**Kick-off memo: closed-loop stepper motor, 60 mm, 3 N m**

Builders of small routers, labellers and dosing machines lose work when an open-loop stepper skips steps. They want a stepper that reports its position to the drive and fits the place of their present motor. We make components on our own lines, and tooling may be paid back over three years. We plan 20,000 motors a year at a factory cost below 45 euro.

**Must fit**
- Mounting face 60 mm square, with four M4 screws on a 50 mm square. The screws are driven from behind, past the motor. The machine has a 36 mm centring bore.
- Shaft 8 mm, ending 25 mm from the mounting face, with a flat 15 mm long and 7.5 mm across.
- Drive: 24 to 50 V, chopped to 5 A a phase. It reads differential A and B signals and supplies 5 V to the encoder.
- Power plug: four ways at 4.2 mm pitch. Encoder plug: 15-way high-density D-sub.

**Performance**
- 1.8 degrees a step, and 1000 encoder lines a turn.
- Holding torque 3 N m with 5 A in both phases. Running at 48 V, 2.1 N m up to 400 rpm and 0.8 N m at 2000 rpm.
- Rotor inertia at most 600 g cm².
- Belt pull of 75 N, 17.5 mm out from the mounting face, and 15 N along the shaft either way.
- 20,000 hours of running.

**Room and mass**
- At most 120 mm behind the mounting face, including the bends of the leads.
- Rigid parts may reach 55 mm from the shaft axis on one side only.
- At most 1.75 kg without leads.

**Surroundings**
- Dry, dusty workshop at up to 40 C.
- The motor may stand at full current without end, in still air and with no heat sink. The winding may then rise 80 K.
- Each lead must stand a pull of 80 N.

## Design

**What the brief loads**

The belt acts 25.8 mm ahead of the front bearing's centre, and the bearings stand 71.3 mm apart. The front one therefore carries 75 × (71.3 + 25.8) / 71.3 = 102 N and the rear one 27 N. At the rotor's rim, 3 N m is 172 N. The limit on heat is set at standstill, with 5 A in both phases.

**Design decisions**

1. **Getting 1.8 degrees from the teeth.** The rotor has 50 teeth, a pitch of 7.2 degrees. Eight stator poles stand 45 degrees apart, which is 6.25 pitches. Neighbouring poles are thus a quarter pitch out of step and belong to alternate phases, so each step is 1.8 degrees. Each pole carries six teeth.

2. **A rotor between two limits.** The rotor is 34.86 mm across. Its inertia is about 530 g cm²: cores 435, magnets 68, spacer 12, the rest about 15. Inertia grows with the fourth power of diameter, so 40 mm would give about 900. At 30 mm and the same force per area, the 62 mm stack would need 35% more length. The motor would then be 127 mm long.

3. **Feeding 44 mm of core.** There are four cores of 11 mm, in two pairs, each pair with a 33 × 4 mm neodymium ring between its cores. One ring with two 22 mm cores would save parts, but the same magnet face would feed twice the iron. An aluminium spacer keeps the south core of one pair off the north core of the next. Cores in a pair stand half a tooth pitch apart.

4. **No housing round the iron.** A tube with 2 mm walls would cost 4 mm of iron across the 60 mm frame, where the yoke is only 4 mm thick at the flats. The painted stack is therefore the motor's side. A channel along each corner lets a key reach the mounting screws.

5. **Copper that survives standing still.** Each pole has 17 turns of 0.8 mm wire, four coils in series a phase. The wire is 10.5 m long, so its resistance is 10.5 × 0.0175 / 0.503 = 0.37 ohm, or about 0.39 with board and lead. Two phases give 2 × 5² × 0.39, or about 20 W cold. The rise is estimated at 65 K. Wire of 0.7 mm would raise it by (0.8/0.7)² to about 85 K and miss the limit. Polyester slot liners and glass-filled nylon end plates insulate the iron.

6. **Holding a gap of 0.07 mm.** Each bell has a 35 mm spigot that enters the stator's bore directly. Joint face, spigot and bearing seat are turned together, and the seat lies within a 0.02 mm zone about the spigot. Locating the bells by dowels would add a second set of fits between bearing and bore. With every tolerance at its limit, an estimated 0.012 mm of gap remains.

7. **A shaft that doesn't close the gap.** The shaft is 12.04 mm under the cores. The belt's moment bends it by M L² / (15.6 E I) = 1935 × 71.3² / (15.6 × 193,000 × 1018) = 0.003 mm. An 8 mm shaft throughout would bend 0.016 mm, more than the tolerances leave. Stainless 303 is used because a magnetic shaft would short-circuit the ring magnets.

8. **Bearings without play.** Plain bushes need running clearance and wear, which this gap can't spare. Two shielded 6000 ball bearings are preloaded by a wave washer at about 40 N. A shim of 0.1 to 1 mm, picked for each motor, takes up the spread in length. The preload exceeds the 15 N axial load, so the rear ring stays on its floor. A circlip stops it after 0.1 mm if a harder pull comes.

9. **Counting 1000 lines at the cost aim.** An enclosed encoder brings a second housing and bearings. A magnetic chip would sit close to the coil ends and their stray field. We use a film disc and a bought optical reader. At 2000 rpm it sees 33 kHz, against its rated 100 kHz. The reader's two pegs enter reamed holes in the rear bell, so the board's tolerances don't shift it. The disc runs 0.4 mm under the fork's upper jaw.

10. **Leads out of the side.** Leads 6.4 mm thick, bent to four times their diameter, need 26 mm. Behind a 105 mm motor that makes 131 mm. They leave instead through a hood on the cover that reaches 45.5 mm from the axis. Hood and lead clamp pinch each jacket by 0.5 mm from both sides, behind a rubber grommet. The power cores are soldered to a tab of the coil board that passes out through a notch in the rear bell, clear of the winding.

11. **Light, cheap ends.** Bells, cover and clamp are die-cast in aluminium A380. Milling them from solid would strain the cost aim at 20,000 a year. Zinc casts well too, but would add about 0.24 kg to some 0.17 kg of castings and use up the room in the mass limit.

**Making**

- Castings: 1 degree of draft outside and 2 inside, with 0.5 mm of stock on the bells' turned faces; then drilled, tapped where needed and painted.
- Stator and rotor sheets, 0.5 mm M400-50A: progressive die, interlocked by half-sheared pegs. The last sheet of each stack is pierced to take the pegs.
- Shaft: turned, knurled, milled, then ground on journals and knurl.
- Disc hub: turned in 6061, tapped for a set screw.
- End plates: injection moulded, one tool for both ends.
- Liners, gasket and labels: die-cut. Grommet: pressed in NBR.
- Bought: magnets, bearings, washer, shim, circlip, reader, disc, plugs, screws.

**Assembly and service**

1. Line the slots, fit the end plates and wind the poles. Solder the coil board, varnish, bake and hone the bore. Solder the power lead last, since its PVC can't take the oven.
2. Press the cores on the shaft, with blank magnets and spacer glued between them. Grind the rim and wash it; unmagnetised, it holds no swarf.
3. Press on the front bearing, then the rear bearing with its bell.
4. Slide the stator over the rotor. Add shim, washer and front bell, and tighten four M3 × 80 screws.
5. Magnetise the closed motor.
6. Lock the disc hub on the shaft. Slide the encoder board in from the side, lower it and screw it down.
7. Plug in the encoder lead; fit cover, grommet and clamp.

For service, clamp and cover come off and the encoder can be changed. The bells stay shut, because the magnetised rotor clings to the bore.

**Check against the brief**

- Mounting, shaft and plugs: met in size. The 60 mm face has 5 mm holes on a 50 mm square, with 10 mm channels behind them. The shaft is 8 mm, 25 mm out, its flat 15 mm long and 7.5 mm across. Plugs are 2 × 2 ways at 4.2 mm and DE-15. The 36 mm pilot still needs a tolerance that lets it enter the bore.
- Step and encoder lines: met.
- Drive: open. The winding takes 5 A a phase, but the line driver that is to send differential A and B from the 5 V supply isn't in the model yet. It must be added to the encoder board.
- Holding torque 3 N m: to be tested; estimate 3.2.
- Running torque: to be tested. The estimate at 2000 rpm is 0.7 to 0.9 N m, so 0.8 may be missed. Inductance near 2 mH is the cause and is to be measured. Fewer turns would lower it, but the holding torque too, so the winding must be worked out again for both.
- Inertia: met, about 530 of 600 g cm².
- Belt and axial load: met in the shaft. Whether the rotor still runs free under the belt with all fits at their limits is to be tested. At the 7.7 mm undercut, bending of 36 MPa and torsion of 33 MPa combine to 68 MPa, against a yield of about 240.
- Life: fatigue met in shaft and bearings. Even with 2.1 N m reversing and all tripled by the undercut's corner, the shaft's stress is 3 × √(36² + 3 × 23²), or about 160 MPa, below a fatigue strength near 200. At a bearing load of at most 180 N, (4600/180)³ million turns is about 139,000 hours at 2000 rpm, against 20,000. Grease life is to be tested.
- Length: met, 105 of 120 mm, as the leads bend beside the motor. Side reach: met, 45.5 of 55 mm.
- Mass: met, about 1.5 of 1.75 kg: stator iron 0.73, rotor with bearings 0.44, castings 0.17, copper 0.10, the rest 0.06.
- Winding rise: to be tested; estimate 65 K. The encoder parts are rated for 100 C, so the temperature under the cover is measured too.
- Lead pull: to be tested; estimate 110 N.
- Dust: to be tested. There is no shaft seal; the front relies on the bearing's shield.
- Cost: not costed. It must be worked out against 45 euro before release, with tooling spread over 60,000 motors. Castings, interlocked sheets and the open encoder serve it.

Weak spots: the thin air gap, so every motor gets a rub check; no index signal, so the machine homes on its own switch; and no brake, so only detent torque holds the shaft without power. Whether a vertical axis could then fall is open: the machine builders must be asked, and such an axis needs a brake.

design.py (build123d, millimetres) builds the pieces and their assembly, and ends with product, the parts list, where each made piece names the folder of its shop programs. Its other words: bodies: what moves as one, the first standing still; joins: how the copies of a body hold; joints: a tree, each at 0 in the pose drawn; flexible: thin and springy; cables: drawn only; order: each copy with the way it comes from, and how far; show: about six seconds of the product at work; stands: false if it is held, hung or bolted down; mounted: what a wall, door or bench holds; in_place: wound, tied or threaded where it sits; carries: the load of its use; yearly: how many are made in a year; spec: the ratings, loads, sizes and flows of such a product; drives: what moves each axis; tools: tool points with their payload; tolerances: datums, sizes and fits that matter, by piece. Part 1 of 2:

FILE: design.py
"""Closed-loop hybrid stepper motor: 60 mm frame, 3 N m, 1.8 degree steps, 1000-line encoder.

Stations along the motor count from the flange face toward the cover.
"""
import math
from functools import cache

from build123d import *


# Ratings
TORQUE = 3  # N m holding, with 5 A in both phases
RUNNING_TORQUE = 2.1  # N m up to 400 rpm, with sine currents of 5 A peak at 48 V
RPM = 2000  # top working speed, at which about 0.8 N m are left
RADIAL_LOAD, AXIAL_LOAD = 75, 15  # N

# Frame: a square with a channel along each corner
FRAME = 60
SIDE = 40  # flat side between two channels
CHANNEL_R = 5
SIDE_R = 3
DRAFT = 1  # outside of the die castings
CORE_DRAFT = 2  # their inside
CAST_R = 0.6  # in their inside corners
STOCK = 0.5  # on cast faces that are turned
SCREW_ACROSS, SCREW_OUT = 16.5, 26  # cover screws; the tie screws mirror them
M3_CLEAR, M2_CLEAR = 3.4, 2.4

# Mounting face: 60 mm stepper flange, holes 50, pilot 36
FLANGE_T = 6
FLANGE_R = 4
HOLE_SQUARE = 50
MOUNT_D = 5
PILOT_D, PILOT_H = 36, 1.6
PILOT_DISH_D, PILOT_DISH = 30, 1
HEAD_POCKET_W, HEAD_POCKET = 7, 3  # notches the flange's edge
TIE_SCREW_L, TIE_THREAD, COVER_SCREW_L = 80, 20, 12

# Stator
SHEET = 0.5
STATOR_SHEETS = 124  # the die gauges the strip and adds or drops a sheet, which holds the stack's length to +-0.3
BORE = 35
POLES = 8
POLE_W = 8
POLE_TEETH = 6
YOKE = 26  # axis to the inside of the yoke
SLOT_FLOOR = 19.6  # axis to the back of the pole shoes
SLOT_MOUTH = 1.9
SLOT_R = 0.4
GAP_MOUTH, GAP_FLOOR = 1.35, 0.8  # leaves trapezoidal teeth, 0.85 wide at their tips
STATOR_GAP_DEPTH = 0.8
GRIND_STOCK = 0.1  # a side, on tooth tips and journals
PEG_D, PEG_H = 2, 0.25  # half-sheared pegs; the die presses each sheet's pegs into the pits of the next
PEG_GRIP = 0.02  # a peg is so much thicker than its pit

# Rotor: two units of a magnet between a north and a south core
AIR_GAP = 0.07
ROTOR_D = BORE - 2 * AIR_GAP
ROTOR_TEETH = 50
TOOTH_PITCH = 360 / ROTOR_TEETH
ROTOR_GAP_DEPTH = 1
ROTOR_PEG_R, ROTOR_PEG_COUNT = 11, 5  # ten teeth from peg to peg, so the teeth line up however a sheet is seated
CORES, CORE_SHEETS = 4, 22
MAGNET_D, MAGNET_BORE, MAGNET_T = 33, 12.5, 4

# Bells
BELL_L = 12
SPIGOT_D, SPIGOT_H = BORE, 1.5  # centres the bell in the stator's bore by a transition fit, JS6/js6
SEAT_BAND, SEAT_POSITION = 0.007, 0.02  # of a bearing seat: plus or minus on its size, and its zone about the spigot's axis
HUB_D = 36
ROOM, ROOM_R = 27.2, 3  # octagonal room for the coil ends
FRONT_ROOM_DEPTH, REAR_ROOM_DEPTH = 7.5, 9
SEAT_DEPTH = 9.6  # joint face to the floor of the bearing seat
RELIEF_D, RELIEF = 20, 0.6  # clears the inner ring
FRONT_HOLE, REAR_HOLE = 9, 16  # the rear one passes the sleeve that presses the inner ring on
LEAD_IN = 0.3
WIRE_NOTCH_W = 15
RING_D, RING_W, RING_H, RING_DRAFT = 47, 2, 1.2, 15  # centres the cover by the four inside corners of its cross
POST_X, POST_Y, POST_D, POST_H = 8.5, 13, 5, 2.5  # carry the encoder board
BOSS_W, BOSS_H = 4.5, 2  # beside two of the posts, with the holes that locate the reader
LOCATOR_D, LOCATOR_REAMED, LOCATOR_DRILL, LOCATOR_DRILLED, LOCATOR_LEAD_IN = 2, 1.6, 1.8, 2.3, 0.2  # H7
M2_THREAD, M2_DRILLED = 5, 6.4
COVER_THREAD, COVER_DRILLED = 7, 9

# Ball bearings 6000 C3: a circlip locates the rear one both ways, a wave washer preloads the front one
BEARING_BORE, BEARING_D, BEARING_W = 10, 26, 8
JOURNAL_D, SEAT_D = BEARING_BORE + 0.01, BEARING_D + 0.01  # m5 and H7
INNER_RING_D, SHIELD_BORE = 15.1, 15.6
BALL_CIRCLE, BALL_D = 18, 4.76
WAVE_D, WAVE_BORE, WAVE_T = 25.6, 20, 0.3
WAVE_FREE, WAVE_ROOM = 2.4, 1.4  # 40 N as fitted; the shim is picked, 0.1 to 1 thick, to hold the room to +-0.1
WAVE_BITE = 0.1
SHIM_D, SHIM_BORE, SHIM_T = BEARING_D - 0.1, 19, 0.5  # DIN 988 19 x 26; keeps the washer's crests off the aluminium
CLIP_T, CLIP_BACK, CLIP_LUG, CLIP_HOLE, CLIP_GAP = 1.2, 2.8, 4.7, 2, 5.3  # DIN 472 26 x 1.2
GROOVE_D, GROOVE_W = 27.2, 1.3

# Cover and lead clamp
COVER_L = 19
LAND = 6  # height of the screw lands, and of the hood's seam
ARM_EDGE = 11  # the short side of each arm of the cross
WEB = 2.5  # chamfer in the cross's inside corners
WALL = 2
COVER_EDGE_R = 0.8
DISH_D, DISH = 40.5, 0.5
HOOD_REACH, HOOD_W = 45.5, 24.5
RING_PLAY = 0.12  # a side
CLAMP_OUT = 7.5  # the clamp's upright stands so far off the rear bell
CLAMP_LAP = 1.5  # its nose lies so far over the stator
CLAMP_TIP_R, CLAMP_NOSE_R, CLAMP_EDGE_R = 2.5, 1.5, 0.6
NOSE_WALL = 3
TONGUE_H, TONGUE_PLAY = 1.5, 0.1  # two tongues locate the clamp in the hood and take the gasket's push
GASKET_T, GASKET_ROOM = 1.5, 1  # closed-cell foam between the clamp's back and the motor's side, squeezed by a third
GASKET_OVER = 0.3  # its tips press on the hood
CLAMP_SCREW_X, CLAMP_SCREW_Y = 41, 10
M2_LONG, M2_SHORT = 10, 6
LEAD_D, LEAD_Y = 6.4, 3.8
LEAD_PLAY = 0.4
POCKET_X, POCKET_L, POCKET_W, POCKET_H = 39.4, 4.5, 15.8, 8.8  # for the grommet, with room for it to bulge
GROMMET_L, GROMMET_W, GROMMET_H, GROMMET_BORE = 3.1, 16.1, 9.3, 6.1  # free; a quarter of its wall is squeezed on the jackets
RIB, PINCH_W, PINCH_H = 1.8, 15, 5.4  # cord grip behind the grommet: the ribs of hood and clamp each bite 0.5 into the jackets
JACKET_OVER = 2  # the jackets run so far past the ribs

# Stations
STACK_L = STATOR_SHEETS * SHEET
STACK_END = BELL_L + STACK_L
BODY_END = STACK_END + BELL_L
SEAM = BODY_END + LAND
CORE_L = CORE_SHEETS * SHEET
ROTOR_START = BELL_L + (STACK_L - CORES * CORE_L - (CORES - 1) * MAGNET_T) / 2
FRONT_BEARING = BELL_L - SEAT_DEPTH + SHIM_T + WAVE_ROOM
REAR_BEARING = STACK_END + SEAT_DEPTH - BEARING_W

# Shaft
SHAFT_D, SHAFT_OUT = 8, 25
FLAT_L, FLAT_DEPTH = 15, 0.5
COLLAR_D = 14
CORE_BORE = 12
CORE_SEAT_D = CORE_BORE + 0.04  # over the knurl, whose crests are ground to size with the journals
UNDERCUT_W, UNDERCUT = 0.9, 0.15  # at the shoulders
CENTRE_D = 2
JOURNAL_OVER = 0.5  # a journal runs so far past its bearing
HUB_BORE = 6
STUB_D, STUB_START, STUB_END = HUB_BORE - 0.02, 93, 101
STUB_FLAT_L = 6
END_CHAMFER = 0.5

# Slot liners, insulators, coils and coil board
LINER_T, LINER_PLAY, LINER_R = 0.25, 0.05, 0.3  # polyester film, class B; varnish fills the play
LINER_ROOM = LINER_T + LINER_PLAY
LINER_OVER, LINER_RECESS = 0.5, 0.7  # it stands out of the stack into a recess of each insulator
LINER_MOUTH = SLOT_MOUTH + 0.4
PLATE_T, PLATE_BORE, PLATE_OUT, PLATE_R = 1.2, 37.6, 26.8, 2.5
RIM_T, RIM_H, RIM_DRAFT = 1, 6, 0.6
MOULD_R = 0.3  # in the insulator's inside corners
STUD_D, STUD_L, STUD_R = 2, 3, 26.7  # locate the insulator in the slots' outer corners
PILLAR_D, PILLAR_R = 2.4, 26.9  # above the studs
PIN_D, PIN_H, PIN_R = 1.2, 1.2, 27.9
COIL_WIRE, WIRE_PITCH = 0.8, 0.86  # bare, and over its enamel
COIL_LAYERS = (6, 6, 5)  # turns in each layer; a lane of 3.6 stays free between two coils for the 1.6 needle
COIL_TO = 25.6
TAIL_X, TAIL_Y = 23.6, 7
COIL_BOARD_T, COIL_BOARD_OUT = 1.2, 26.4
TAIL_HOLE, PHASE_HOLE = 1.1, 1.2
TAB_W, TAB_REACH = 12.4, 33.3  # carries the power lead's joints out through the notch, clear of the winding
PHASE_PAD_X, PHASE_PITCH = 31.4, 2.8

# Encoder
ENCODER_TURN = 15  # sets reader, socket and line driver into the arms of the cover
BOARD_D, BOARD_T, BOARD_SLOT = 41, 1.6, 10
BOARD_HOLE = 2.2
BOARD_TOP = BODY_END + POST_H + BOARD_T
DISC_D, DISC_BORE, DISC_T = 25.4, 13, 0.2
HUB_FLANGE_D, HUB_FLANGE_T, HUB_BOSS_D, HUB_L = 16, 2.5, DISC_BORE - 0.04, 7.5
SET_SCREW_AT, SET_SCREW_L = 4.8, 4
READER_W, READER_FROM, READER_TO, READER_H, READER_EAR = 12, 8.5, 19, 10, 4
FORK_FLOOR, FORK_GAP, FORK_TO = 4, 2, 13.5  # the disc runs 0.4 under the detector in the upper jaw
READER_PEG_X, READER_PEG_Y, READER_PEG_D = 4, 11, LOCATOR_D - 0.02  # in line with the optical centre
READER_PEG_IN, READER_PEG_HOLE = 1, 2.1  # how deep the pegs enter the bell; their holes in the board
READER_PIN_Y, READER_PIN_PITCH, READER_PIN_HOLE = 17, 2, 0.8
SOCKET_X, SOCKET_L, SOCKET_W, SOCKET_H = 12.5, 6, 12, 3.7  # JST ZH, 6 ways, side entry
JST_PITCH, JST_L, JST_W, JST_H, JST_DEPTH = 1.5, 5.5, 9, 2.7, 4
JST_GRIP = 0.04  # friction lock

LABEL_T, LABEL_R = 0.1, 1
RATING_W, RATING_L, RATING_X, RATING_AT = 26, 41, -5.5, 42.5
WARNING_W, WARNING_L, WARNING_X = 25.5, 16, -3.7
INSPECTION_D, INSPECTION_X = 13, 1.5  # on the side opposite the hood

# Lead plugs
DSUB_FLANGE_L, DSUB_FLANGE_W, DSUB_FLANGE_T = 35, 15.5, 3
DSUB_SCREWS = 25  # DE-15 jack screws
DSUB_BODY_L, DSUB_NECK_L, DSUB_BARREL_L = 27, 9, 14
THUMB_L, THUMB_WAIST, THUMB_THREAD = 14, 2.2, 2.84  # 4-40 UNC
THUMB_ROOT_D, THUMB_END_D, THUMB_FLUTES, THUMB_DISH_D = 7.4, 6.2, 18, 3.6
POWER_W, POWER_L, POWER_PITCH = 9.8, 19.6, 4.2  # Mini-Fit, 2 x 2 ways
SLEEVE_L, SLEEVE_GAP = 26, 10
BUNDLE_D = 14.4

UP = (Align.CENTER, Align.CENTER, Align.MIN)
DOWN = (Align.CENTER, Align.CENTER, Align.MAX)
FROM_X = (Align.MIN, Align.CENTER)


def turned(x, y, degrees):
    c, s = math.cos(math.radians(degrees)), math.sin(math.radians(degrees))
    return x * c - y * s, x * s + y * c


def four_times(x, y):
    return [turned(x, y, 90 * k) for k in range(4)]


def lean(height, degrees=DRAFT):
    """How far a drafted face leans over that height."""
    return height * math.tan(math.radians(degrees))


COVER_SCREWS = four_times(SCREW_ACROSS, SCREW_OUT)
TIE_SCREWS = four_times(-SCREW_ACROSS, SCREW_OUT)
FRONT_TIE_SCREWS = [(x, -y) for x, y in TIE_SCREWS]  # the front bell faces the other way
MOUNT_HOLES = four_times(HOLE_SQUARE / 2, HOLE_SQUARE / 2)
STATOR_PEGS = COVER_SCREWS
ROTOR_PEGS = [turned(ROTOR_PEG_R, 0, 360 / ROTOR_PEG_COUNT * k) for k in range(ROTOR_PEG_COUNT)]
BOARD_HOLES = [(sx * POST_X, sy * POST_Y) for sy in (1, -1) for sx in (1, -1)]
POSTS = [turned(x, y, ENCODER_TURN) for x, y in BOARD_HOLES]
CLAMP_SCREWS = [(CLAMP_SCREW_X, side * CLAMP_SCREW_Y) for side in (1, -1)]
POLE_ANGLES = [360 / POLES * k for k in range(POLES)]
HALF_POLE = 180 / POLES
SLOT_ANGLES = [a + HALF_POLE for a in POLE_ANGLES]
STATOR_GAPS = [a + TOOTH_PITCH * (k - (POLE_TEETH - 2) / 2) for a in POLE_ANGLES for k in range(POLE_TEETH - 1)]
ROTOR_GAPS = [TOOTH_PITCH * k for k in range(ROTOR_TEETH)]
COIL_TAILS = [turned(TAIL_X, side * TAIL_Y, a) for a in POLE_ANGLES for side in (-1, 1)]
PHASE_PADS = [(PHASE_PAD_X, PHASE_PITCH * (k - 1.5)) for k in range(4)]
READER_PINS = [(READER_PIN_PITCH * (k - 1.5), READER_PIN_Y) for k in range(4)]
READER_PEGS = [(side * READER_PEG_X, READER_PEG_Y) for side in (1, -1)]
LOCATORS = [turned(x, y, ENCODER_TURN) for x, y in READER_PEGS]
CLAMP_L = LAND + BELL_L + CLAMP_LAP
CLAMP_BACK = FRAME / 2 - lean(STOCK + BELL_L + LAND) + GASKET_ROOM  # at the seam; it leans with the rear bell's side
CLAMP_HALF = HOOD_W / 2 - lean(LAND)
# Corners of the frame's outline, each with its radius
FRAME_CORNERS = [(*turned(x, y, 90 * k), r) for k in range(4) for x, y, r in
                 ((FRAME / 2, SIDE / 2, SIDE_R), (SIDE / 2, SIDE / 2, CHANNEL_R), (SIDE / 2, FRAME / 2, SIDE_R))]


def rounded(corners):
    """A polygon from (x, y, radius) corners."""
    with BuildSketch() as outline:
        Polygon(*[(x, y) for x, y, r in corners], align=None)
        for x, y, r in corners:
            if r:
                fillet(outline.vertices().sort_by_distance((x, y, 0))[0], r)
    return outline.sketch


def octagon(apothem, radius=0):
    reach = apothem / math.cos(math.radians(HALF_POLE))
    return rounded([(*turned(reach, 0, a), radius) for a in SLOT_ANGLES])


def slot_corners(inset=0):
    """A winding slot that lies along +x, inset from the iron."""
    side, floor, yoke = POLE_W / 2 + inset, SLOT_FLOOR + inset, YOKE - inset
    half = math.radians(HALF_POLE)
    shoe = (floor * math.sin(half) - side) / math.cos(half)
    x, y = turned(yoke, -side, HALF_POLE)
    return [(floor, -shoe), (x, -y), (yoke / math.cos(half), 0), (x, y), (floor, shoe)]


def slot(inset=0, radius=0):
    return rounded([(x, y, radius) for x, y in slot_corners(inset)])


def tooth_gap(tips, depth):
    """The gap between two teeth on +x, from the circle of their tips outward or inward, and through the honing stock."""
    start = tips - math.copysign(GRIND_STOCK, depth)
    mouth = (GAP_MOUTH + (GAP_MOUTH - GAP_FLOOR) * GRIND_STOCK / abs(depth)) / 2
    return [(start, -mouth), (tips + depth, -GAP_FLOOR / 2), (tips + depth, GAP_FLOOR / 2), (start, mouth)]


def drafted(outline, start, height, degrees=DRAFT, edge=0):
    """An outline extruded up or down from z = start, its walls leaning in by the draft, its far edge rounded."""
    base = Plane((0, 0, start), z_dir=(0, 0, math.copysign(1, height)))
    with BuildPart() as prism:
        extrude(Pos(0, 0, start) * outline, abs(height), dir=base.z_dir)
        walls = [face for face in prism.faces() if abs(face.normal_at().Z) < 0.5]
        draft(walls, base, degrees)
        if edge:
            fillet(prism.faces().sort_by(Axis(base.origin, base.z_dir))[-1].edges(), edge)
    return prism.part


# ---------------------------------------------------------------- Bells: z = 0 is the face on the stator

def add_bearing_hub(room_depth):
    """Cores out the room for the coil ends and raises the hub with its cored bearing seat."""
    top = -SPIGOT_H - STOCK
    root, seat, floor = HUB_D / 2 + lean(room_depth - top, CORE_DRAFT), (BEARING_D - STOCK) / 2, SEAT_DEPTH - STOCK
    hub = rounded([(0, top, 0), (HUB_D / 2, top, 0), (root, room_depth, CAST_R), (root + 2, room_depth, 0), (root + 2, room_depth + 1, 0),
                   (0, room_depth + 1, 0)])
    core = rounded([(0, top, 0), (seat, top, 0), (seat - lean(floor - top, CORE_DRAFT), floor, CAST_R), (RELIEF_D / 2, floor, 0),
                    (RELIEF_D / 2 - lean(RELIEF + STOCK, 20), SEAT_DEPTH + RELIEF, CAST_R), (0, SEAT_DEPTH + RELIEF, 0)])
    add(drafted(octagon(ROOM, ROOM_R), -STOCK, room_depth + STOCK, CORE_DRAFT, CAST_R), mode=Mode.SUBTRACT)
    revolve(Plane.XZ * hub, Axis.Z)
    revolve(Plane.XZ * core, Axis.Z, mode=Mode.SUBTRACT)


def bell_lathe_cut(hole):
    """What the lathe takes off the inner side of a bell: joint face, spigot, bearing seat and shaft hole."""
    top, spigot, seat = -SPIGOT_H, SPIGOT_D / 2, SEAT_D / 2
    with BuildSketch(Plane.XZ) as cut:
        Polygon((0, top - 2), (FRAME, top - 2), (FRAME, 0), (spigot, 0), (spigot, top + LEAD_IN), (spigot - LEAD_IN, top),
                (seat + LEAD_IN, top), (seat, top + LEAD_IN), (seat, SEAT_DEPTH), (hole / 2, SEAT_DEPTH),
                (hole / 2, 2 * BELL_L), (0, 2 * BELL_L), align=None)
    return cut.sketch


def head_pockets():
    """For the heads of the tie screws, open to the flange's edge."""
    with BuildSketch() as pocket:
        with Locations((SCREW_ACROSS, SCREW_OUT + HEAD_POCKET_W / 2)):
            SlotCenterToCenter(HEAD_POCKET_W, HEAD_POCKET_W, rotation=90)
    with BuildPart() as pockets:
        with PolarLocations(0, 4):
            add(drafted(pocket.sketch, BELL_L + STOCK, -HEAD_POCKET - STOCK, CORE_DRAFT, 0.5))
    return pockets.part


@cache
def cast_front_bell():
    parting = BELL_L + STOCK
    with BuildPart() as bell:
        with BuildSketch() as flange:
            RectangleRounded(FRAME, FRAME, FLANGE_R)
        add(drafted(flange.sketch, parting, -FLANGE_T - STOCK))
        add(drafted(rounded(FRAME_CORNERS), parting, -BELL_L - 2 * STOCK))
        with Locations((0, 0, parting)):
            Cone(PILOT_D / 2 + STOCK, PILOT_D / 2 + STOCK - lean(PILOT_H, CORE_DRAFT), PILOT_H, align=UP)
        with Locations((0, 0, BELL_L + PILOT_H - PILOT_DISH)):
            Cone(PILOT_DISH_D / 2, PILOT_DISH_D / 2 + lean(PILOT_DISH + STOCK, 15), PILOT_DISH + STOCK, align=UP, mode=Mode.SUBTRACT)
        add_bearing_hub(FRONT_ROOM_DEPTH)
        add(head_pockets(), mode=Mode.SUBTRACT)
    return bell.part


def make_front_bell():
    with BuildPart() as bell:
        add(cast_front_bell())
        revolve(bell_lathe_cut(FRONT_HOLE), Axis.Z, mode=Mode.SUBTRACT)
        with BuildSketch(Plane.XZ):  # flange face and pilot
            pilot, top = PILOT_D / 2, BELL_L + PILOT_H
            Polygon((0, top), (pilot - LEAD_IN, top), (pilot, top - LEAD_IN), (pilot, BELL_L), (FRAME, BELL_L),
                    (FRAME, top + 2), (0, top + 2), align=None)
        revolve(axis=Axis.Z, mode=Mode.SUBTRACT)
        with Locations(*MOUNT_HOLES):
            Hole(MOUNT_D / 2)
        with Locations(*FRONT_TIE_SCREWS):
            Hole(M3_CLEAR / 2)
    return bell.part


def wire_notch(reach=FRAME / 2 + 2):
    """The way for the coil board's tab through the rear bell's wall."""
    with BuildPart() as notch:
        with BuildSketch(Plane.XY.offset(-STOCK)):
            with Locations((YOKE - 1, 0)):
                Rectangle(reach - YOKE + 1, WIRE_NOTCH_W, align=FROM_X)
        extrude(amount=REAR_ROOM_DEPTH + STOCK, taper=CORE_DRAFT)
    return notch.part


@cache
def cast_rear_bell():
    with BuildPart() as bell:
        add(drafted(rounded(FRAME_CORNERS), -STOCK, BELL_L + STOCK))
        with Locations((0, 0, BELL_L)):
            Cone(RING_D / 2, RING_D / 2 - lean(RING_H, RING_DRAFT), RING_H, align=UP)
            Cone(RING_D / 2 - RING_W, RING_D / 2 - RING_W + lean(RING_H, RING_DRAFT), RING_H, align=UP, mode=Mode.SUBTRACT)
            with Locations(*POSTS):
                Cone(POST_D / 2 + lean(POST_H + STOCK, 5), POST_D / 2, POST_H + STOCK, align=UP)
        for post, locator in zip(POSTS, LOCATORS):
            with BuildSketch(mode=Mode.PRIVATE) as boss:
                SlotCenterPoint((Vector(post) + Vector(locator)) / 2, locator, BOSS_W)
            add(drafted(boss.sketch, BELL_L, BOSS_H, 5))
        inside_ring = bell.faces().filter_by(Plane.XY).sort_by_distance((0, 0, BELL_L))[0]
        fillet([edge for foot in inside_ring.inner_wires() for edge in foot.edges()], CAST_R)
        add_bearing_hub(REAR_ROOM_DEPTH)
        add(wire_notch(), mode=Mode.SUBTRACT)
    return bell.part


def tapped_blind(d, pitch, thread, drilled):
    """A blind tapped hole that goes down from z = 0: thread, tap drill and the drill's point."""
    core = (d - pitch) / 2
    with BuildPart() as hole:
        with BuildSketch(Plane.XZ):
            Polygon((0, 0), (0, -drilled - lean(core, 31)), (core, -drilled), (core, -thread), (d / 2, -thread), (d / 2, 0), align=None)
        revolve(axis=Axis.Z)
    return hole.part


def locator_hole():
    """A blind reamed hole that goes down from z = 0, with its lead-in and the drill's point."""
    reamed, drilled = LOCATOR_D / 2, LOCATOR_DRILL / 2
    with BuildPart() as hole:
        with BuildSketch(Plane.XZ):
            Polygon((0, 0), (0, -LOCATOR_DRILLED - lean(drilled, 31)), (drilled, -LOCATOR_DRILLED), (drilled, -LOCATOR_REAMED),
                    (reamed, -LOCATOR_REAMED), (reamed, -LOCATOR_LEAD_IN), (reamed + LOCATOR_LEAD_IN, 0), align=None)
        revolve(axis=Axis.Z)
    return hole.part


def make_rear_bell():
    with BuildPart() as bell:
        add(cast_rear_bell())
        revolve(bell_lathe_cut(REAR_HOLE), Axis.Z, mode=Mode.SUBTRACT)
        with Locations((0, 0, SEAT_DEPTH - BEARING_W)):  # circlip groove
            Cylinder(GROOVE_D / 2, GROOVE_W, align=DOWN, mode=Mode.SUBTRACT)
        with Locations(*TIE_SCREWS):
            Hole(3 / 2)
        with Locations(*[(x, y, BELL_L) for x, y in COVER_SCREWS]):
            add(tapped_blind(3, 0.5, COVER_THREAD, COVER_DRILLED), mode=Mode.SUBTRACT)
        with Locations(*[(x, y, BELL_L + POST_H) for x, y in POSTS]):
            Cylinder(POST_D, 2 * STOCK, align=UP, mode=Mode.SUBTRACT)  # faced
            add(tapped_blind(2, 0.4, M2_THREAD, M2_DRILLED), mode=Mode.SUBTRACT)
        with Locations(*[(x, y, BELL_L + BOSS_H) for x, y in LOCATORS]):
            add(locator_hole(), mode=Mode.SUBTRACT)
    return bell.part


# ---------------------------------------------------------------- Stator

@cache
def stator_outline():
    with BuildSketch() as sheet:
        add(rounded(FRAME_CORNERS))
        Circle(BORE / 2, mode=Mode.SUBTRACT)
        with PolarLocations(0, POLES, HALF_POLE):
            add(slot(0, SLOT_R), mode=Mode.SUBTRACT)
        with PolarLocations(SLOT_FLOOR - 1, POLES, HALF_POLE):
            Rectangle(4, SLOT_MOUTH, mode=Mode.SUBTRACT)
        with Locations(*[Rot(0, 0, a) for a in STATOR_GAPS]):
            Polygon(*tooth_gap(BORE / 2, STATOR_GAP_DEPTH), align=None, mode=Mode.SUBTRACT)
        with Locations(*TIE_SCREWS):
            Circle(M3_CLEAR / 2, mode=Mode.SUBTRACT)
    return sheet.sketch


def lamination(outline, pegs, pierced):
    """One sheet with its interlocking pegs; the last sheet of a stack has holes for them instead."""
    with BuildPart() as sheet:
        extrude(outline, SHEET, dir=(0, 0, 1))
        with Locations(*pegs):
            if pierced:
                Hole(PEG_D / 2)
            else:
                Cylinder((PEG_D + PEG_GRIP) / 2, SHEET + PEG_H, align=UP)
                Cylinder(PEG_D / 2, PEG_H, align=UP, mode=Mode.SUBTRACT)
    return sheet.part


def make_stator_lamination():
    return lamination(stator_outline(), STATOR_PEGS, pierced=False)


def make_stator_end_lamination():
    return lamination(stator_outline(), STATOR_PEGS, pierced=True)


def make_slot_liner():
    """Folded film in the slot on +x, open at its mouth; z = 0 is the middle of the stack."""
    with BuildPart() as liner:
        with BuildSketch():
            add(slot(LINER_PLAY, LINER_R + LINER_T))
            add(slot(LINER_ROOM, LINER_R), mode=Mode.SUBTRACT)
            with Locations((SLOT_FLOOR, 0)):
                Rectangle(2, LINER_MOUTH, mode=Mode.SUBTRACT)
        extrude(amount=STACK_L / 2 + LINER_OVER, both=True)
    return liner.part


def make_slot_insulator():
    """z = 0 lies on the stack's end. It carries the coil ends and shuts the liners in."""
    bore, high = PLATE_BORE / 2, RIM_H - PLATE_T
    with BuildPart() as former:
        add(drafted(octagon(PLATE_OUT, PLATE_R), PLATE_T, -PLATE_T))
        Cone(bore + lean(PLATE_T), bore, PLATE_T, align=UP, mode=Mode.SUBTRACT)
        # Walls on both sides of the coil ends
        taper = lean(high, RIM_DRAFT)
        add(drafted(octagon(PLATE_OUT, PLATE_R), PLATE_T, high, RIM_DRAFT))
        add(drafted(octagon(PLATE_OUT - RIM_T + taper), RIM_H, -high, RIM_DRAFT), mode=Mode.SUBTRACT)
        with BuildSketch(Plane.XZ):
            Polygon((bore, PLATE_T), (bore + RIM_T, PLATE_T), (bore + RIM_T - taper, RIM_H), (bore + taper, RIM_H), align=None)
        revolve(axis=Axis.Z)
        floor = former.faces().filter_by(Plane.XY).filter_by_position(Axis.Z, PLATE_T - 0.01, PLATE_T + 0.01).sort_by(SortBy.AREA)[-1]
        fillet(floor.edges(), MOULD_R)
        # Windows over the slots, recessed for the liners' ends
        for outline, top in ((slot(LINER_ROOM, LINER_R), PLATE_T + MOULD_R), (slot(0, SLOT_R), LINER_RECESS)):
            with BuildSketch():
                with PolarLocations(0, POLES, HALF_POLE):
                    add(outline)
            extrude(amount=top, mode=Mode.SUBTRACT)
        # A pillar in each corner, with a stud for the slot below and a pin for the coil board above
        with Locations((0, 0, LINER_RECESS)):
            with PolarLocations(PILLAR_R, POLES, HALF_POLE):
                Cone(PILLAR_D / 2, PILLAR_D / 2 - lean(RIM_H - LINER_RECESS), RIM_H - LINER_RECESS, align=UP)
            with PolarLocations(STUD_R, POLES, HALF_POLE):
                Cone(STUD_D / 2 - lean(STUD_L, CORE_DRAFT), STUD_D / 2, STUD_L, align=DOWN)
        with Locations((0, 0, RIM_H)):
            with PolarLocations(PIN_R, POLES, HALF_POLE):
                Cone(PIN_D / 2, PIN_D / 2 - lean(PIN_H, 5), PIN_H, align=UP)
        # Mouths for the winding needle
        for a in SLOT_ANGLES:
            with BuildSketch(Plane.YZ.rotated((0, 0, a)).offset(bore - 1)):
                Polygon(*[(side * (SLOT_MOUTH / 2 + lean(abs(z - PLATE_T))), z)
                          for side in (1, -1) for z in (-1, PLATE_T, RIM_H + 1)[::side]], align=None)
            extrude(amount=3, mode=Mode.SUBTRACT)
    return former.part


def make_coil():
    """Round the pole on +x; z = 0 is the middle of the stack. Both tails rise into the coil board."""
    wide, long = POLE_W + 2 * LINER_ROOM, STACK_L + 2 * PLATE_T
    with BuildPart() as coil:
        for layer, turns in enumerate(COIL_LAYERS, 1):
            build = layer * WIRE_PITCH
            with BuildSketch(Plane.YZ.offset(COIL_TO)):
                RectangleRounded(wide + 2 * build, long + 2 * build, build)
            extrude(amount=-turns * WIRE_PITCH)
        Box(2 * YOKE, wide, long, mode=Mode.SUBTRACT)
        ends = coil.faces().filter_by(Axis.X).sort_by(Axis.X)
        fillet(ends[0].edges() + ends[-1].edges(), COIL_WIRE / 2)
        with Locations((TAIL_X, TAIL_Y, long / 2), (TAIL_X, -TAIL_Y, long / 2)):
            Cylinder(COIL_WIRE / 2, RIM_H - PLATE_T + COIL_BOARD_T + 0.5, align=UP)
    return coil.part


def make_coil_board():
    with BuildPart() as board:
        with BuildSketch() as outline:
            add(octagon(COIL_BOARD_OUT))
            Rectangle(TAB_REACH, TAB_W, align=FROM_X)
            fillet([v for v in outline.vertices() if v.X > 0 and abs(v.Y) < TAB_W / 2 + 0.1], 1)
            Circle(PLATE_BORE / 2, mode=Mode.SUBTRACT)
            with PolarLocations(PIN_R + 1, POLES, HALF_POLE):
                SlotCenterToCenter(2, PIN_D + 0.2, mode=Mode.SUBTRACT)
            with Locations(*COIL_TAILS):
                Circle(TAIL_HOLE / 2, mode=Mode.SUBTRACT)
            with Locations(*PHASE_PADS):
                Circle(PHASE_HOLE / 2, mode=Mode.SUBTRACT)
        extrude(amount=COIL_BOARD_T)
    return board.part


# ---------------------------------------------------------------- Rotor

def shaft_steps():
    """(diameter, from, to) from the output end to the encoder stub."""
    stations = [-SHAFT_OUT, FRONT_BEARING - JOURNAL_OVER, FRONT_BEARING + BEARING_W, ROTOR_START, REAR_BEARING,
                REAR_BEARING + BEARING_W + JOURNAL_OVER, STUB_START, STUB_END]
    diameters = [SHAFT_D, JOURNAL_D, COLLAR_D, CORE_SEAT_D, JOURNAL_D, SHAFT_D, STUB_D]
    return list(zip(diameters, stations, stations[1:]))


def shaft_undercuts():
    """(diameter of the step, from) of the undercut beside each shoulder that is ground or stops a piece."""
    steps = shaft_steps()
    return [(d, end - UNDERCUT_W) for d, start, end in steps[:2]] + [(d, start) for d, start, end in (*steps[3:5], steps[6])]


def make_shaft():
    """z = 0 lies in the flange face."""
    steps = shaft_steps()
    with BuildPart() as shaft:
        for d, start, end in steps:
            with Locations((0, 0, start)):
                Cylinder(d / 2, end - start, align=UP)
        # A lead-in on the outer end of each step
        for k, (d, start, end) in enumerate(steps):
            if d != COLLAR_D:
                at = start if end < ROTOR_START else end
                rims = shaft.edges().filter_by(GeomType.CIRCLE).filter_by_position(Axis.Z, at - 0.01, at + 0.01)
                chamfer(rims.sort_by(SortBy.RADIUS)[-1], END_CHAMFER if k in (0, len(steps) - 1) else LEAD_IN)
        with BuildSketch(Plane.XZ):
            for d, start in shaft_undercuts():
                with Locations((d / 2 - UNDERCUT, start)):
                    Rectangle(1, UNDERCUT_W, align=Align.MIN)
            for end, inward in ((-SHAFT_OUT, 1), (STUB_END, -1)):  # centre holes
                Polygon(*[(0, end), (CENTRE_D / 2, end), (0, end + inward * CENTRE_D / 2)][::inward], align=None)
        revolve(axis=Axis.Z, mode=Mode.SUBTRACT)
        flat = (Align.CENTER, Align.MIN, Align.MIN)
        with Locations((0, SHAFT_D / 2 - FLAT_DEPTH, -SHAFT_OUT)):
            Box(SHAFT_D, 1, FLAT_L, align=flat, mode=Mode.SUBTRACT)
        with Locations((0, STUB_D / 2 - FLAT_DEPTH, STUB_END - STUB_FLAT_L)):
            Box(STUB_D, 1, STUB_FLAT_L, align=flat, mode=Mode.SUBTRACT)
    return shaft.part


@cache
def rotor_outline():
    with BuildSketch() as sheet:
        Circle(ROTOR_D / 2)
        Circle(CORE_BORE / 2, mode=Mode.SUBTRACT)
        with PolarLocations(0, ROTOR_TEETH):
            Polygon(*tooth_gap(ROTOR_D / 2, -ROTOR_GAP_DEPTH)[::-1], align=None, mode=Mode.SUBTRACT)
    return sheet.sketch


def make_rotor_lamination():
    return lamination(rotor_outline(), ROTOR_PEGS, pierced=False)


def make_rotor_end_lamination():
    return lamination(rotor_outline(), ROTOR_PEGS, pierced=True)


def ring(outer, inner, high):
    with BuildPart() as piece:
        Cylinder(outer / 2, high, align=UP)
        Hole(inner / 2)
    return piece.part


def make_magnet():
    return ring(MAGNET_D, MAGNET_BORE, MAGNET_T)


def make_rotor_spacer():
    return ring(MAGNET_D, MAGNET_BORE, MAGNET_T)


def make_inner_ring():
    with BuildPart() as inner:
        Cylinder(INNER_RING_D / 2, BEARING_W, align=UP)
        Hole(BEARING_BORE / 2)
        chamfer(inner.edges().filter_by(GeomType.CIRCLE).sort_by(SortBy.RADIUS)[:2], LEAD_IN)
        with Locations((0, 0, BEARING_W / 2)):  # raceway
            Torus(BALL_CIRCLE / 2, BALL_D / 2 + 0.03, mode=Mode.SUBTRACT)
    return inner.part


def make_outer_ring():
    with BuildPart() as outer:
        Cylinder(BEARING_D / 2, BEARING_W, align=UP)
        chamfer(outer.edges().filter_by(GeomType.CIRCLE), LEAD_IN)
        Hole(SHIELD_BORE / 2)
        with Locations((0, 0, 0), (0, 0, BEARING_W)):
            Cylinder(BEARING_D / 2 - 2, 2 * LEAD_IN, mode=Mode.SUBTRACT)
        with Locations((0, 0, BEARING_W / 2)):
            Torus(BALL_CIRCLE / 2, BALL_D / 2)
    return outer.part


def wave(radius):
    rise = (WAVE_ROOM + 2 * WAVE_BITE - WAVE_T) / 2
    return Edge.make_spline([(*turned(radius, 0, a), rise + rise * math.cos(math.radians(3 * a))) for a in range(0, 360, 10)], periodic=True)


def make_wave_washer():
    with BuildPart() as washer:
        extrude(Face.make_surface_from_curves(wave(WAVE_BORE / 2), wave(WAVE_D / 2)), amount=WAVE_T, dir=(0, 0, 1))
    return washer.part


def make_shim():
    return ring(SHIM_D, SHIM_BORE, SHIM_T)


def make_circlip():
    """Sprung into its groove, with the gap at -y."""
    outer = GROOVE_D / 2
    reach, across = outer - CLIP_LUG + CLIP_HOLE, CLIP_GAP / 2 + CLIP_HOLE  # a plier hole from the axis, and from the gap's middle
    turn = math.degrees(math.asin(across / reach))
    with BuildPart() as clip:
        with BuildSketch() as flat:
            Circle(outer + CLIP_BACK)
            with Locations((0, -0.2 * CLIP_BACK)):  # it thins toward the lugs
                Circle(outer - 0.8 * CLIP_BACK, mode=Mode.SUBTRACT)
            with Locations(Rot(0, 0, turn) * Pos(-CLIP_GAP / 4, -outer)):
                Rectangle(2 * CLIP_HOLE + CLIP_GAP / 2, 2 * CLIP_LUG)
            mirror(about=Plane.YZ)
            Circle(outer, mode=Mode.INTERSECT)
            Rectangle(CLIP_GAP, GROOVE_D, align=(Align.CENTER, Align.MAX), mode=Mode.SUBTRACT)
            fillet(flat.vertices(), 0.2 * CLIP_BACK)
            with Locations(turned(0, -reach, turn), turned(0, -reach, -turn)):
                Circle(CLIP_HOLE / 2, mode=Mode.SUBTRACT)
        extrude(amount=CLIP_T)
    return clip.part


# ---------------------------------------------------------------- Encoder

def make_disc_hub():
    with BuildPart() as hub:
        Cylinder(HUB_FLANGE_D / 2, HUB_FLANGE_T, align=UP)
        Cylinder(HUB_BOSS_D / 2, HUB_L, align=UP)
        chamfer(hub.edges().sort_by(Axis.Z)[-1], LEAD_IN)
        Hole(HUB_BORE / 2)
        chamfer(hub.edges().filter_by(GeomType.CIRCLE).sort_by(SortBy.RADIUS)[:2], LEAD_IN)
        with BuildSketch(Plane.XZ):
            with Locations((0, SET_SCREW_AT)):
                Circle(3 / 2)
        extrude(amount=-HUB_BOSS_D, mode=Mode.SUBTRACT)
    return hub.part


def make_code_disc():
    return ring(DISC_D, DISC_BORE, DISC_T)


def make_encoder_board():
    """The slot lets it slide in under the disc."""
    with BuildPart() as board:
        with BuildSketch():
            Circle(BOARD_D / 2)
            with Locations((0, -BOARD_D / 2)):
                SlotCenterToCenter(BOARD_D, BOARD_SLOT, rotation=90, mode=Mode.SUBTRACT)
            with Locations(*BOARD_HOLES):
                Circle(BOARD_HOLE / 2, mode=Mode.SUBTRACT)
            with Locations(*READER_PEGS):
                Circle(READER_PEG_HOLE / 2, mode=Mode.SUBTRACT)
            with Locations(*READER_PINS):
                Circle(READER_PIN_HOLE / 2, mode=Mode.SUBTRACT)
        extrude(amount=BOARD_T)
    return board.part


def make_reader():
    """Forked reader; z = 0 stands on the board, and the motor's axis passes through the origin.
    Its pegs pass through the board into the rear bell."""
    with BuildPart() as reader:
        with BuildSketch():
            with Locations((0, READER_FROM)):
                RectangleRounded(READER_W, READER_TO - READER_FROM, 1, align=(Align.CENTER, Align.MIN))
        extrude(amount=READER_H)
        chamfer(reader.faces().sort_by(Axis.Z)[-1].edges(), 0.6)
        with BuildSketch():
            with Locations((0, POST_Y)):
                SlotCenterToCenter(2 * POST_X, POST_D)
        extrude(amount=READER_EAR)
        with Locations((0, 0, FORK_FLOOR)):
            Cylinder(FORK_TO, FORK_GAP, align=UP, mode=Mode.SUBTRACT)
        with Locations((0, READER_FROM, FORK_FLOOR), (0, READER_FROM, FORK_FLOOR + FORK_GAP)):  # lead-ins for the disc
            Box(READER_W, 2 * LEAD_IN, 2 * LEAD_IN, rotation=(45, 0, 0), mode=Mode.SUBTRACT)
        with Locations(*BOARD_HOLES[:2]):
            Hole(BOARD_HOLE / 2)
        with Locations(*READER_PEGS):
            Cylinder(READER_PEG_D / 2, BOARD_T + POST_H - BOSS_H + READER_PEG_IN, align=DOWN)
        chamfer(reader.edges().group_by(Axis.Z)[0], LOCATOR_LEAD_IN)
        with Locations(*READER_PINS):
            Box(0.45, 0.45, BOARD_T + 0.8, align=DOWN)
    return reader.part


def make_encoder_socket():
    """Its mouth faces +x; a groove in the roof keys the plug."""
    along = (Align.MAX, Align.CENTER, Align.CENTER)
    with BuildPart() as socket:
        Box(SOCKET_L, SOCKET_W, SOCKET_H, align=(Align.MIN, Align.CENTER, Align.MIN))
        with Locations((SOCKET_L, 0, SOCKET_H / 2)):
            Box(JST_DEPTH, JST_W, JST_H, align=along, mode=Mode.SUBTRACT)
            with Locations((0, 0, JST_H / 2)):
                Box(JST_DEPTH, 2, 2, align=along, mode=Mode.SUBTRACT)
    return socket.part


def make_encoder_inner_plug():
    along = (Align.MIN, Align.CENTER, Align.CENTER)
    with BuildPart() as plug:
        Box(JST_L, JST_W + JST_GRIP, JST_H, align=along)
        with Locations((0, 0, JST_H / 2)):
            Box(JST_L, 1.8, 0.8, align=along)
        with Locations((JST_L - 0.8, 0, 0)):
            Box(0.8, JST_W + 1.5, JST_H, align=along)
        with Locations(Plane.YZ.offset(JST_L)):
            with GridLocations(JST_PITCH, 0, 6, 1):
                Box(1.1, 1.6, 2, align=DOWN, mode=Mode.SUBTRACT)
    return plug.part


# ---------------------------------------------------------------- Cover and lead clamp

def cross_corners(inset=0, reach=HOOD_REACH):
    """The pinwheel cross with the hood on its +x arm, counter-clockwise, each corner with its radius."""
    out, side, edge, hood = FRAME / 2 - inset, SIDE / 2 - inset, ARM_EDGE - inset, HOOD_W / 2 - inset
    web, big = WEB + inset * (2 - math.sqrt(2)), max(SIDE_R - inset, 1.5)
    arm = [(edge + web, side, 1.5), (edge, side + web, 1.5), (edge, out, 1.5), (-side, out, big)]
    corners = [(*turned(x, y, 90 * k), r) for k in range(3) for x, y, r in arm]
    return corners + [(side, -hood - web, 1.5), (side + web, -hood, 1.5), (reach, -hood, 1.5), (reach, hood, 1.5),
                      (out, hood, 1), (out, side, big)]


def clamp_clearance(reach=HOOD_REACH + 2):
    """Under the hood, where the clamp lies; its back carries the rear bell's side on as the gasket's seat."""
    seat = CLAMP_BACK - GASKET_ROOM
    with BuildPart() as room:
        with BuildSketch():
            with Locations((seat, 0)):
                Rectangle(reach - seat, HOOD_W + 0.5, align=FROM_X)
        extrude(amount=LAND, taper=DRAFT)
    return room.part


def lead_way(reach=HOOD_REACH + 2):
    """The way of both leads, about the seam at z = 0: narrow between the ribs of the cord grip, wide in the outer wall."""
    start, middle = POCKET_X - RIB - 1, POCKET_X + POCKET_L / 2
    with BuildPart() as way:
        with BuildSketch(Plane.YZ.offset(start)):
            SlotOverall(PINCH_W, PINCH_H)
        extrude(amount=middle - start)
        with BuildSketch(Plane.YZ.offset(middle)):
            SlotCenterToCenter(2 * LEAD_Y, LEAD_D + LEAD_PLAY)
        extrude(amount=reach - middle)
    return way.part


def grommet_seat():
    with BuildSketch() as seat:
        with Locations((POCKET_X, 0)):
            RectangleRounded(POCKET_L, POCKET_W, 0.8, align=FROM_X)
    return seat.sketch


@cache
def cast_cover():
    """z = 0 lies on the rear bell."""
    ceiling = COVER_L - DISH - WALL
    with BuildPart() as cover:
        add(drafted(rounded(cross_corners()), 0, COVER_L, edge=COVER_EDGE_R))
        add(drafted(rounded(FRAME_CORNERS), 0, LAND))
        with Locations((0, 0, COVER_L - DISH)):
            Cone(DISH_D / 2, DISH_D / 2 + lean(DISH, 30), DISH, align=UP, mode=Mode.SUBTRACT)
        add(clamp_clearance(), mode=Mode.SUBTRACT)
        add(drafted(rounded(cross_corners(WALL, POCKET_X - RIB)), 0, ceiling, CORE_DRAFT, CAST_R), mode=Mode.SUBTRACT)
        seat, deep = RING_D / 2 + RING_PLAY, RING_H + 0.3  # for the rear bell's ring
        Cone(seat, seat - lean(deep, RING_DRAFT), deep, align=UP, mode=Mode.SUBTRACT)
        add(drafted(grommet_seat(), LAND, POCKET_H / 2, CORE_DRAFT), mode=Mode.SUBTRACT)
        with Locations((0, 0, LAND)):
            add(lead_way(), mode=Mode.SUBTRACT)
    return cover.part


def make_cover():
    with BuildPart() as cover:
        add(cast_cover())
        with Locations(*COVER_SCREWS):
            Hole(M3_CLEAR / 2)
        with Locations(*[Location((x, y, LAND), (180, 0, 0)) for x, y in CLAMP_SCREWS]):
            add(tapped_blind(2, 0.4, M2_THREAD, M2_DRILLED), mode=Mode.SUBTRACT)
    return cover.part


def clamp_room(start=FRAME / 2 - 2):
    """The channel in which the phase wires turn from the hood down to the coil board's tab."""
    with BuildPart() as room:
        with BuildSketch():
            with Locations((start, 0)):
                RectangleRounded(FRAME / 2 + CLAMP_OUT - WALL - start, POCKET_W, 1.5, align=FROM_X)
        extrude(amount=CLAMP_L - NOSE_WALL, taper=CORE_DRAFT)
        fillet(room.faces().sort_by(Axis.Z)[-1].edges(), CAST_R)
    return room.part


def clamp_tongue():
    """Lies in the corner between the hood's side wall and its rib."""
    inset = lean(LAND, CORE_DRAFT) + TONGUE_PLAY
    start, end, inner, outer = CLAMP_BACK + 0.5, POCKET_X - RIB - inset, POCKET_W / 2 + 0.1, HOOD_W / 2 - WALL - inset
    return drafted(rounded([(start, inner, 0.4), (end, inner, 0.4), (end, outer, 1.2), (start, outer, 0.4)]), 0, -TONGUE_H, 5)


@cache
def cast_lead_clamp():
    """z = 0 lies on the hood, and z runs toward the flange."""
    upright, tip = FRAME / 2 + CLAMP_OUT, HOOD_REACH - lean(LAND)
    with BuildPart() as clamp:
        for out, high in ((upright, CLAMP_L), (tip, LAND)):  # upright and foot
            add(drafted(rounded([(CLAMP_BACK, -CLAMP_HALF, 0), (out, -CLAMP_HALF, 0), (out, CLAMP_HALF, 0), (CLAMP_BACK, CLAMP_HALF, 0)]), 0, high))
        for x, z, radius in ((tip, LAND, CLAMP_TIP_R), (upright, CLAMP_L, CLAMP_NOSE_R), (upright, LAND, 2 * CLAMP_EDGE_R)):
            fillet(clamp.edges().sort_by_distance((x, 0, z))[0], radius)
        fillet([e for e in clamp.edges() if abs(e.center().Y) > 1 and e.center().X > CLAMP_BACK + 1 and e.center().Z > 0.1], CLAMP_EDGE_R)
        add(clamp_room(), mode=Mode.SUBTRACT)
        extrude(grommet_seat(), POCKET_H / 2, taper=CORE_DRAFT, mode=Mode.SUBTRACT)
        with BuildSketch():  # room for the jackets' ends, from the channel to the rib
            with Locations((upright - WALL - 3, 0)):
                RectangleRounded(POCKET_X - RIB - upright + WALL + 3, POCKET_W, 0.8, align=FROM_X)
        extrude(amount=POCKET_H / 2, taper=CORE_DRAFT, mode=Mode.SUBTRACT)
        add(lead_way(), mode=Mode.SUBTRACT)
        add([clamp_tongue(), mirror(clamp_tongue(), Plane.XZ, mode=Mode.PRIVATE)])
    return clamp.part


def make_lead_clamp():
    with BuildPart() as clamp:
        add(cast_lead_clamp())
        with Locations(*CLAMP_SCREWS):
            Hole(M2_CLEAR / 2)
    return clamp.part


def gasket_corners():
    """A U that covers the clamp's back; y runs from the seam to the nose."""
    outer, inner = CLAMP_HALF - lean(CLAMP_L), POCKET_W / 2
    half = [(inner, CLAMP_L - NOSE_WALL, 1), (inner, -GASKET_OVER, 0.5), (outer, -GASKET_OVER, 0.5), (outer, CLAMP_L, 0.5)]
    return half + [(-x, y, r) for x, y, r in half[::-1]]


def make_clamp_gasket():
    with BuildPart() as gasket:
        extrude(rounded(gasket_corners()), GASKET_T, dir=(0, 0, 1))
    return gasket.part


def make_grommet():
    """The leads run along z."""
    with BuildPart() as grommet:
        with BuildSketch():
            RectangleRounded(GROMMET_W, GROMMET_H, 0.8)
            with GridLocations(2 * LEAD_Y, 0, 2, 1):
                Circle(GROMMET_BORE / 2, mode=Mode.SUBTRACT)
        extrude(amount=GROMMET_L)
    return grommet.part


def label(wide, long):
    with BuildPart() as film:
        with BuildSketch():
            RectangleRounded(wide, long, LABEL_R)
        extrude(amount=LABEL_T)
    return film.part


def make_rating_label():
    return label(RATING_W, RATING_L)


def make_warning_label():
    return label(WARNING_W, WARNING_L)


def make_inspection_label():
    with BuildPart() as film:
        Cylinder(INSPECTION_D / 2, LABEL_T, align=UP)
    return film.part


# ---------------------------------------------------------------- Screws and lead fittings

def pan_screw(d, length):
    """ISO 7045, cross recess."""
    head, high = {2: (4, 1.6), 3: (5.6, 2.4)}[d]
    with BuildPart() as screw:
        Cylinder(head / 2, high, align=UP)
        fillet(screw.edges().sort_by(Axis.Z)[-1], high / 2)
        Cylinder(d / 2, length, align=DOWN)
        chamfer(screw.edges().sort_by(Axis.Z)[0], 0.12 * d)
        for plane in (Plane.XZ, Plane.YZ):
            with BuildSketch(plane):
                Polygon((-d / 2, high), (-d / 6, high / 4), (d / 6, high / 4), (d / 2, high), align=None)
            extrude(amount=d / 8, both=True, mode=Mode.SUBTRACT)
    return screw.part


def make_set_screw():
    """ISO 4026 M3."""
    with BuildPart() as screw:
        Cylinder(3 / 2, SET_SCREW_L, align=DOWN)
        chamfer(screw.edges().sort_by(Axis.Z)[0], 0.36)
        with BuildSketch():
            RegularPolygon(0.75, 6, major_radius=False)
        extrude(amount=-1.2, mode=Mode.SUBTRACT)
    return screw.part


def shell_back():
    """The contact block behind the shell's plate, on which the plug's body is moulded."""
    with BuildPart() as block:
        Box(7, 13, 4, align=UP)
        with Locations((0, 0, 4)):
            Box(9, 14.5, 1.5, align=UP)
    return block.part

def make_encoder_plug():
    """Moulded body of the DE-15 plug; z = 0 is the back of its flange, and the lead leaves along +z."""
    with BuildPart() as plug:
        with BuildSketch():
            RectangleRounded(DSUB_FLANGE_W, DSUB_FLANGE_L, 2)
        extrude(amount=-DSUB_FLANGE_T)
        with BuildSketch():
            RectangleRounded(DSUB_FLANGE_W - 1.5, DSUB_SCREWS - 7.5, 2)
        extrude(amount=DSUB_BODY_L)
        fillet(plug.faces().sort_by(Axis.Z)[-1].edges(), 1.5)
        with GridLocations(0, DSUB_SCREWS, 1, 2):
            Cylinder(4, DSUB_BARREL_L, align=UP)
            Hole(THUMB_WAIST / 2 + 0.1)
        with Locations((0, 0, -DSUB_FLANGE_T)):
            add(shell_back(), mode=Mode.SUBTRACT)
        with Locations((0, 0, DSUB_BODY_L)):  # ribbed strain relief
            Cone(4.6, 3.8, DSUB_NECK_L, align=UP)
            for k in range(3):
                with Locations((0, 0, k * DSUB_NECK_L / 3)):
                    Cylinder(5.3 - 0.3 * k, 2, align=UP)
        with Locations(*[(side * (DSUB_FLANGE_W - 1.5) / 2, 0, 8 + 2 * k) for side in (1, -1) for k in range(7)]):
            Box(0.8, 9, 1, mode=Mode.SUBTRACT)  # finger grip
    return plug.part


def make_plug_shell():
    """DE-15 shell with its three rows of pins."""
    d_shape = rounded([(-4.5, -9, 2.5), (4.5, -7.5, 2.5), (4.5, 7.5, 2.5), (-4.5, 9, 2.5)])
    with BuildPart() as shell:
        with BuildSketch():
            RectangleRounded(12.5, 30.8, 1)
            with GridLocations(0, DSUB_SCREWS, 1, 2):
                Circle(1.55, mode=Mode.SUBTRACT)
        extrude(amount=-0.8)
        extrude(d_shape, 6.7, dir=(0, 0, -1))
        extrude(Pos(0, 0, -0.8) * offset(d_shape, -0.4, mode=Mode.PRIVATE), 6, dir=(0, 0, -1), mode=Mode.SUBTRACT)
        with Locations(*[(1.98 * row, 2.29 * (k - 2 + (0.25 if row else -0.25))) for row in (-1, 0, 1) for k in range(5)]):
            Cylinder(0.38, 6, align=DOWN)
        add(shell_back())
    return shell.part


def make_thumbscrew():
    """z = 0 bears on the plug's barrel; the thread is thicker than the waist and keeps it captive."""
    waist = DSUB_BARREL_L + DSUB_FLANGE_T + 0.5
    with BuildPart() as screw:
        Cone(THUMB_ROOT_D / 2, THUMB_END_D / 2, THUMB_L, align=UP)
        fillet(screw.edges().filter_by(GeomType.CIRCLE), 0.5)
        slope = math.degrees(math.atan((THUMB_ROOT_D - THUMB_END_D) / 2 / THUMB_L))
        with Locations((0, 0, THUMB_L / 2)):  # flutes for the fingers
            with PolarLocations((THUMB_ROOT_D + THUMB_END_D) / 4, THUMB_FLUTES, 180 / THUMB_FLUTES):
                Cylinder(0.25, THUMB_L - 2, rotation=(0, -slope, 0), mode=Mode.SUBTRACT)
        Cylinder(THUMB_WAIST / 2, waist, align=DOWN)
        with Locations((0, 0, -waist)):
            Cylinder(THUMB_THREAD / 2, 4.5, align=DOWN)
        with Locations((0, 0, THUMB_L)):
            Cylinder(THUMB_DISH_D / 2, 0.8, align=DOWN, mode=Mode.SUBTRACT)
            Box(0.8, 3, 4, mode=Mode.SUBTRACT)
            Box(3, 0.8, 4, mode=Mode.SUBTRACT)
    return screw.part


def make_power_plug():
    """z = 0 is the face where the wires enter; the contacts point to -z."""
    with BuildPart() as plug:
        Box(POWER_W, POWER_W, POWER_L / 2, align=DOWN)
        with GridLocations(POWER_PITCH, POWER_PITCH, 2, 2):
            Box(3.7, 3.7, POWER_L, align=DOWN)
            Box(3, 3, 3, align=DOWN, mode=Mode.SUBTRACT)
            with Locations((0, 0, -POWER_L)):
                Box(2.2, 2.2, 6, align=UP, mode=Mode.SUBTRACT)
        with BuildSketch(Plane.YZ):  # latch
            top = POWER_W / 2
            Polygon((top, -7), (top, -9), (top + 2, -9), (top + 2, -15), (top + 0.8, -15), (top + 2.2, -17.5), (top + 3.2, -17.5),
                    (top + 3.2, -2), (top + 2, -2), (top + 2, -7), align=None)
        extrude(amount=2, both=True)
    return plug.part


def make_sleeve():
    """Heat-shrink tube over the end of the jacket, shrunk down on the bare cores."""
    with BuildPart() as sleeve:
        with BuildSketch(Plane.XZ):
            jacket, cores = LEAD_D / 2, LEAD_D / 2 - 0.8
            Polygon((cores, 0), (cores + 0.4, 0), (jacket + 0.4, 6), (jacket + 0.4, SLEEVE_L), (jacket, SLEEVE_L), (jacket, 6), align=None)
        revolve(axis=Axis.Z)
    return sleeve.part


def make_cable_tie():
    """2.5 mm tie, closed round the bundle, its tail cut off."""
    with BuildPart() as tie:
        Cylinder(BUNDLE_D / 2 + 1, 2.5)
        with Locations((BUNDLE_D / 2 + 2.3, 0)):
            Box(4.6, 5, 4.7)
            Box(4.6, 1, 2.5, mode=Mode.SUBTRACT)
        Hole(BUNDLE_D / 2)
    return tie.part


# ---------------------------------------------------------------- Places

MOTOR = Location((0, 0, FRAME / 2), (90, 0, 0))
FLIP = Rot(180, 0, 0)


def station(z, x=0, y=0):
    return MOTOR * Pos(x, y, z)


def encoder(z, x=0, y=0):
    return station(z) * Rot(0, 0, ENCODER_TURN) * Pos(x, y)


def on_cover(turn, x):
    """Half way along a drafted side of the cover."""
    return station(BODY_END + COVER_L / 2) * Rot(0, 0, turn) * Pos(x, FRAME / 2 - lean(COVER_L / 2)) * Rot(DRAFT - 90, 0, 0)


def core_start(core):
    return ROTOR_START + core * (CORE_L + MAGNET_T)


def core_sheet(core, sheet):
    """South cores stand half a tooth pitch on from north cores."""
    return station(core_start(core) + sheet * SHEET) * Rot(0, 0, core % 2 * TOOTH_PITCH / 2)


def lying(x, y, z, yaw, rise, roll):
    """A fitting on a lead, its z axis pointing back along the lead."""
    return Pos(x, y, z) * Rot(0, 0, yaw) * Rot(90 - rise, 0, 0) * Rot(0, 0, roll)


DSUB = lying(64.5, 15.5, 17.8, 13, 3, -2)
POWER_PLUG = lying(85.5, 39, 6.9, -6.5, 4, 20)
SLEEVE = POWER_PLUG * Pos(0, 0, SLEEVE_GAP)
TIE = lying(67.5, -70, 30.3, -3, 14, -3)


def point(place, x=0, y=0, z=0):
    return [round(v, 2) for v in (place * Pos(x, y, z)).position]


def way(place, x=0, y=0, z=0):
    return [round(v, 3) for v in (place * Pos(x, y, z)).position - place.position]


def waypoint(place, at, heading):
    return ["stator", point(place, *at), way(place, *heading)]


def copies(name, count):
    return [f"{name}-{k + 1}" for k in range(count)]


STATOR_STACK = copies("Stator lamination", STATOR_SHEETS - 1) + ["Stator end lamination-1"]
CORE_STACKS = [copies("Rotor lamination", CORES * (CORE_SHEETS - 1))[core * (CORE_SHEETS - 1):(core + 1) * (CORE_SHEETS - 1)]
               + [f"Rotor end lamination-{core + 1}"] for core in range(CORES)]
ROTOR_SHEETS = [sheet for core in CORE_STACKS for sheet in core]
ROTOR_RINGS = ["Magnet-1", "Rotor spacer-1", "Magnet-2"]
COILS = copies("Coil", POLES)
FROM_REAR, FROM_FRONT = way(MOTOR, z=1), way(MOTOR, z=-1)


def put(names, heading, travel):
    return {"put": names if isinstance(names, list) else [names], "from": heading, "travel": travel}


def stacked(sheets):
    return [{"put": sheets[:1]}, *[put(sheet, FROM_REAR, 3) for sheet in sheets[1:]]]


def female(d, pitch, places, start, end):
    return [{"male": False, "d": d, "pitch": pitch, "from": [x, y, start], "to": [x, y, end]} for x, y in places]


def bell_fits():
    """Joint face and spigot are the datums of the bearing seat."""
    spigot = [0, SPIGOT_D / 2, -SPIGOT_H / 2]
    return {"datums": [[0, (ROOM + FRAME / 2) / 2, 0], spigot],
            "features": [{"at": spigot, "size": "js6"},
                         {"at": [0, SEAT_D / 2, SEAT_DEPTH / 2], "size": [-SEAT_BAND, SEAT_BAND], "position": SEAT_POSITION}]}


def tooth_tips(d, size):
    return {"features": [{"at": [*turned(d / 2, 0, TOOTH_PITCH / 2), SHEET / 2], "size": size}]}
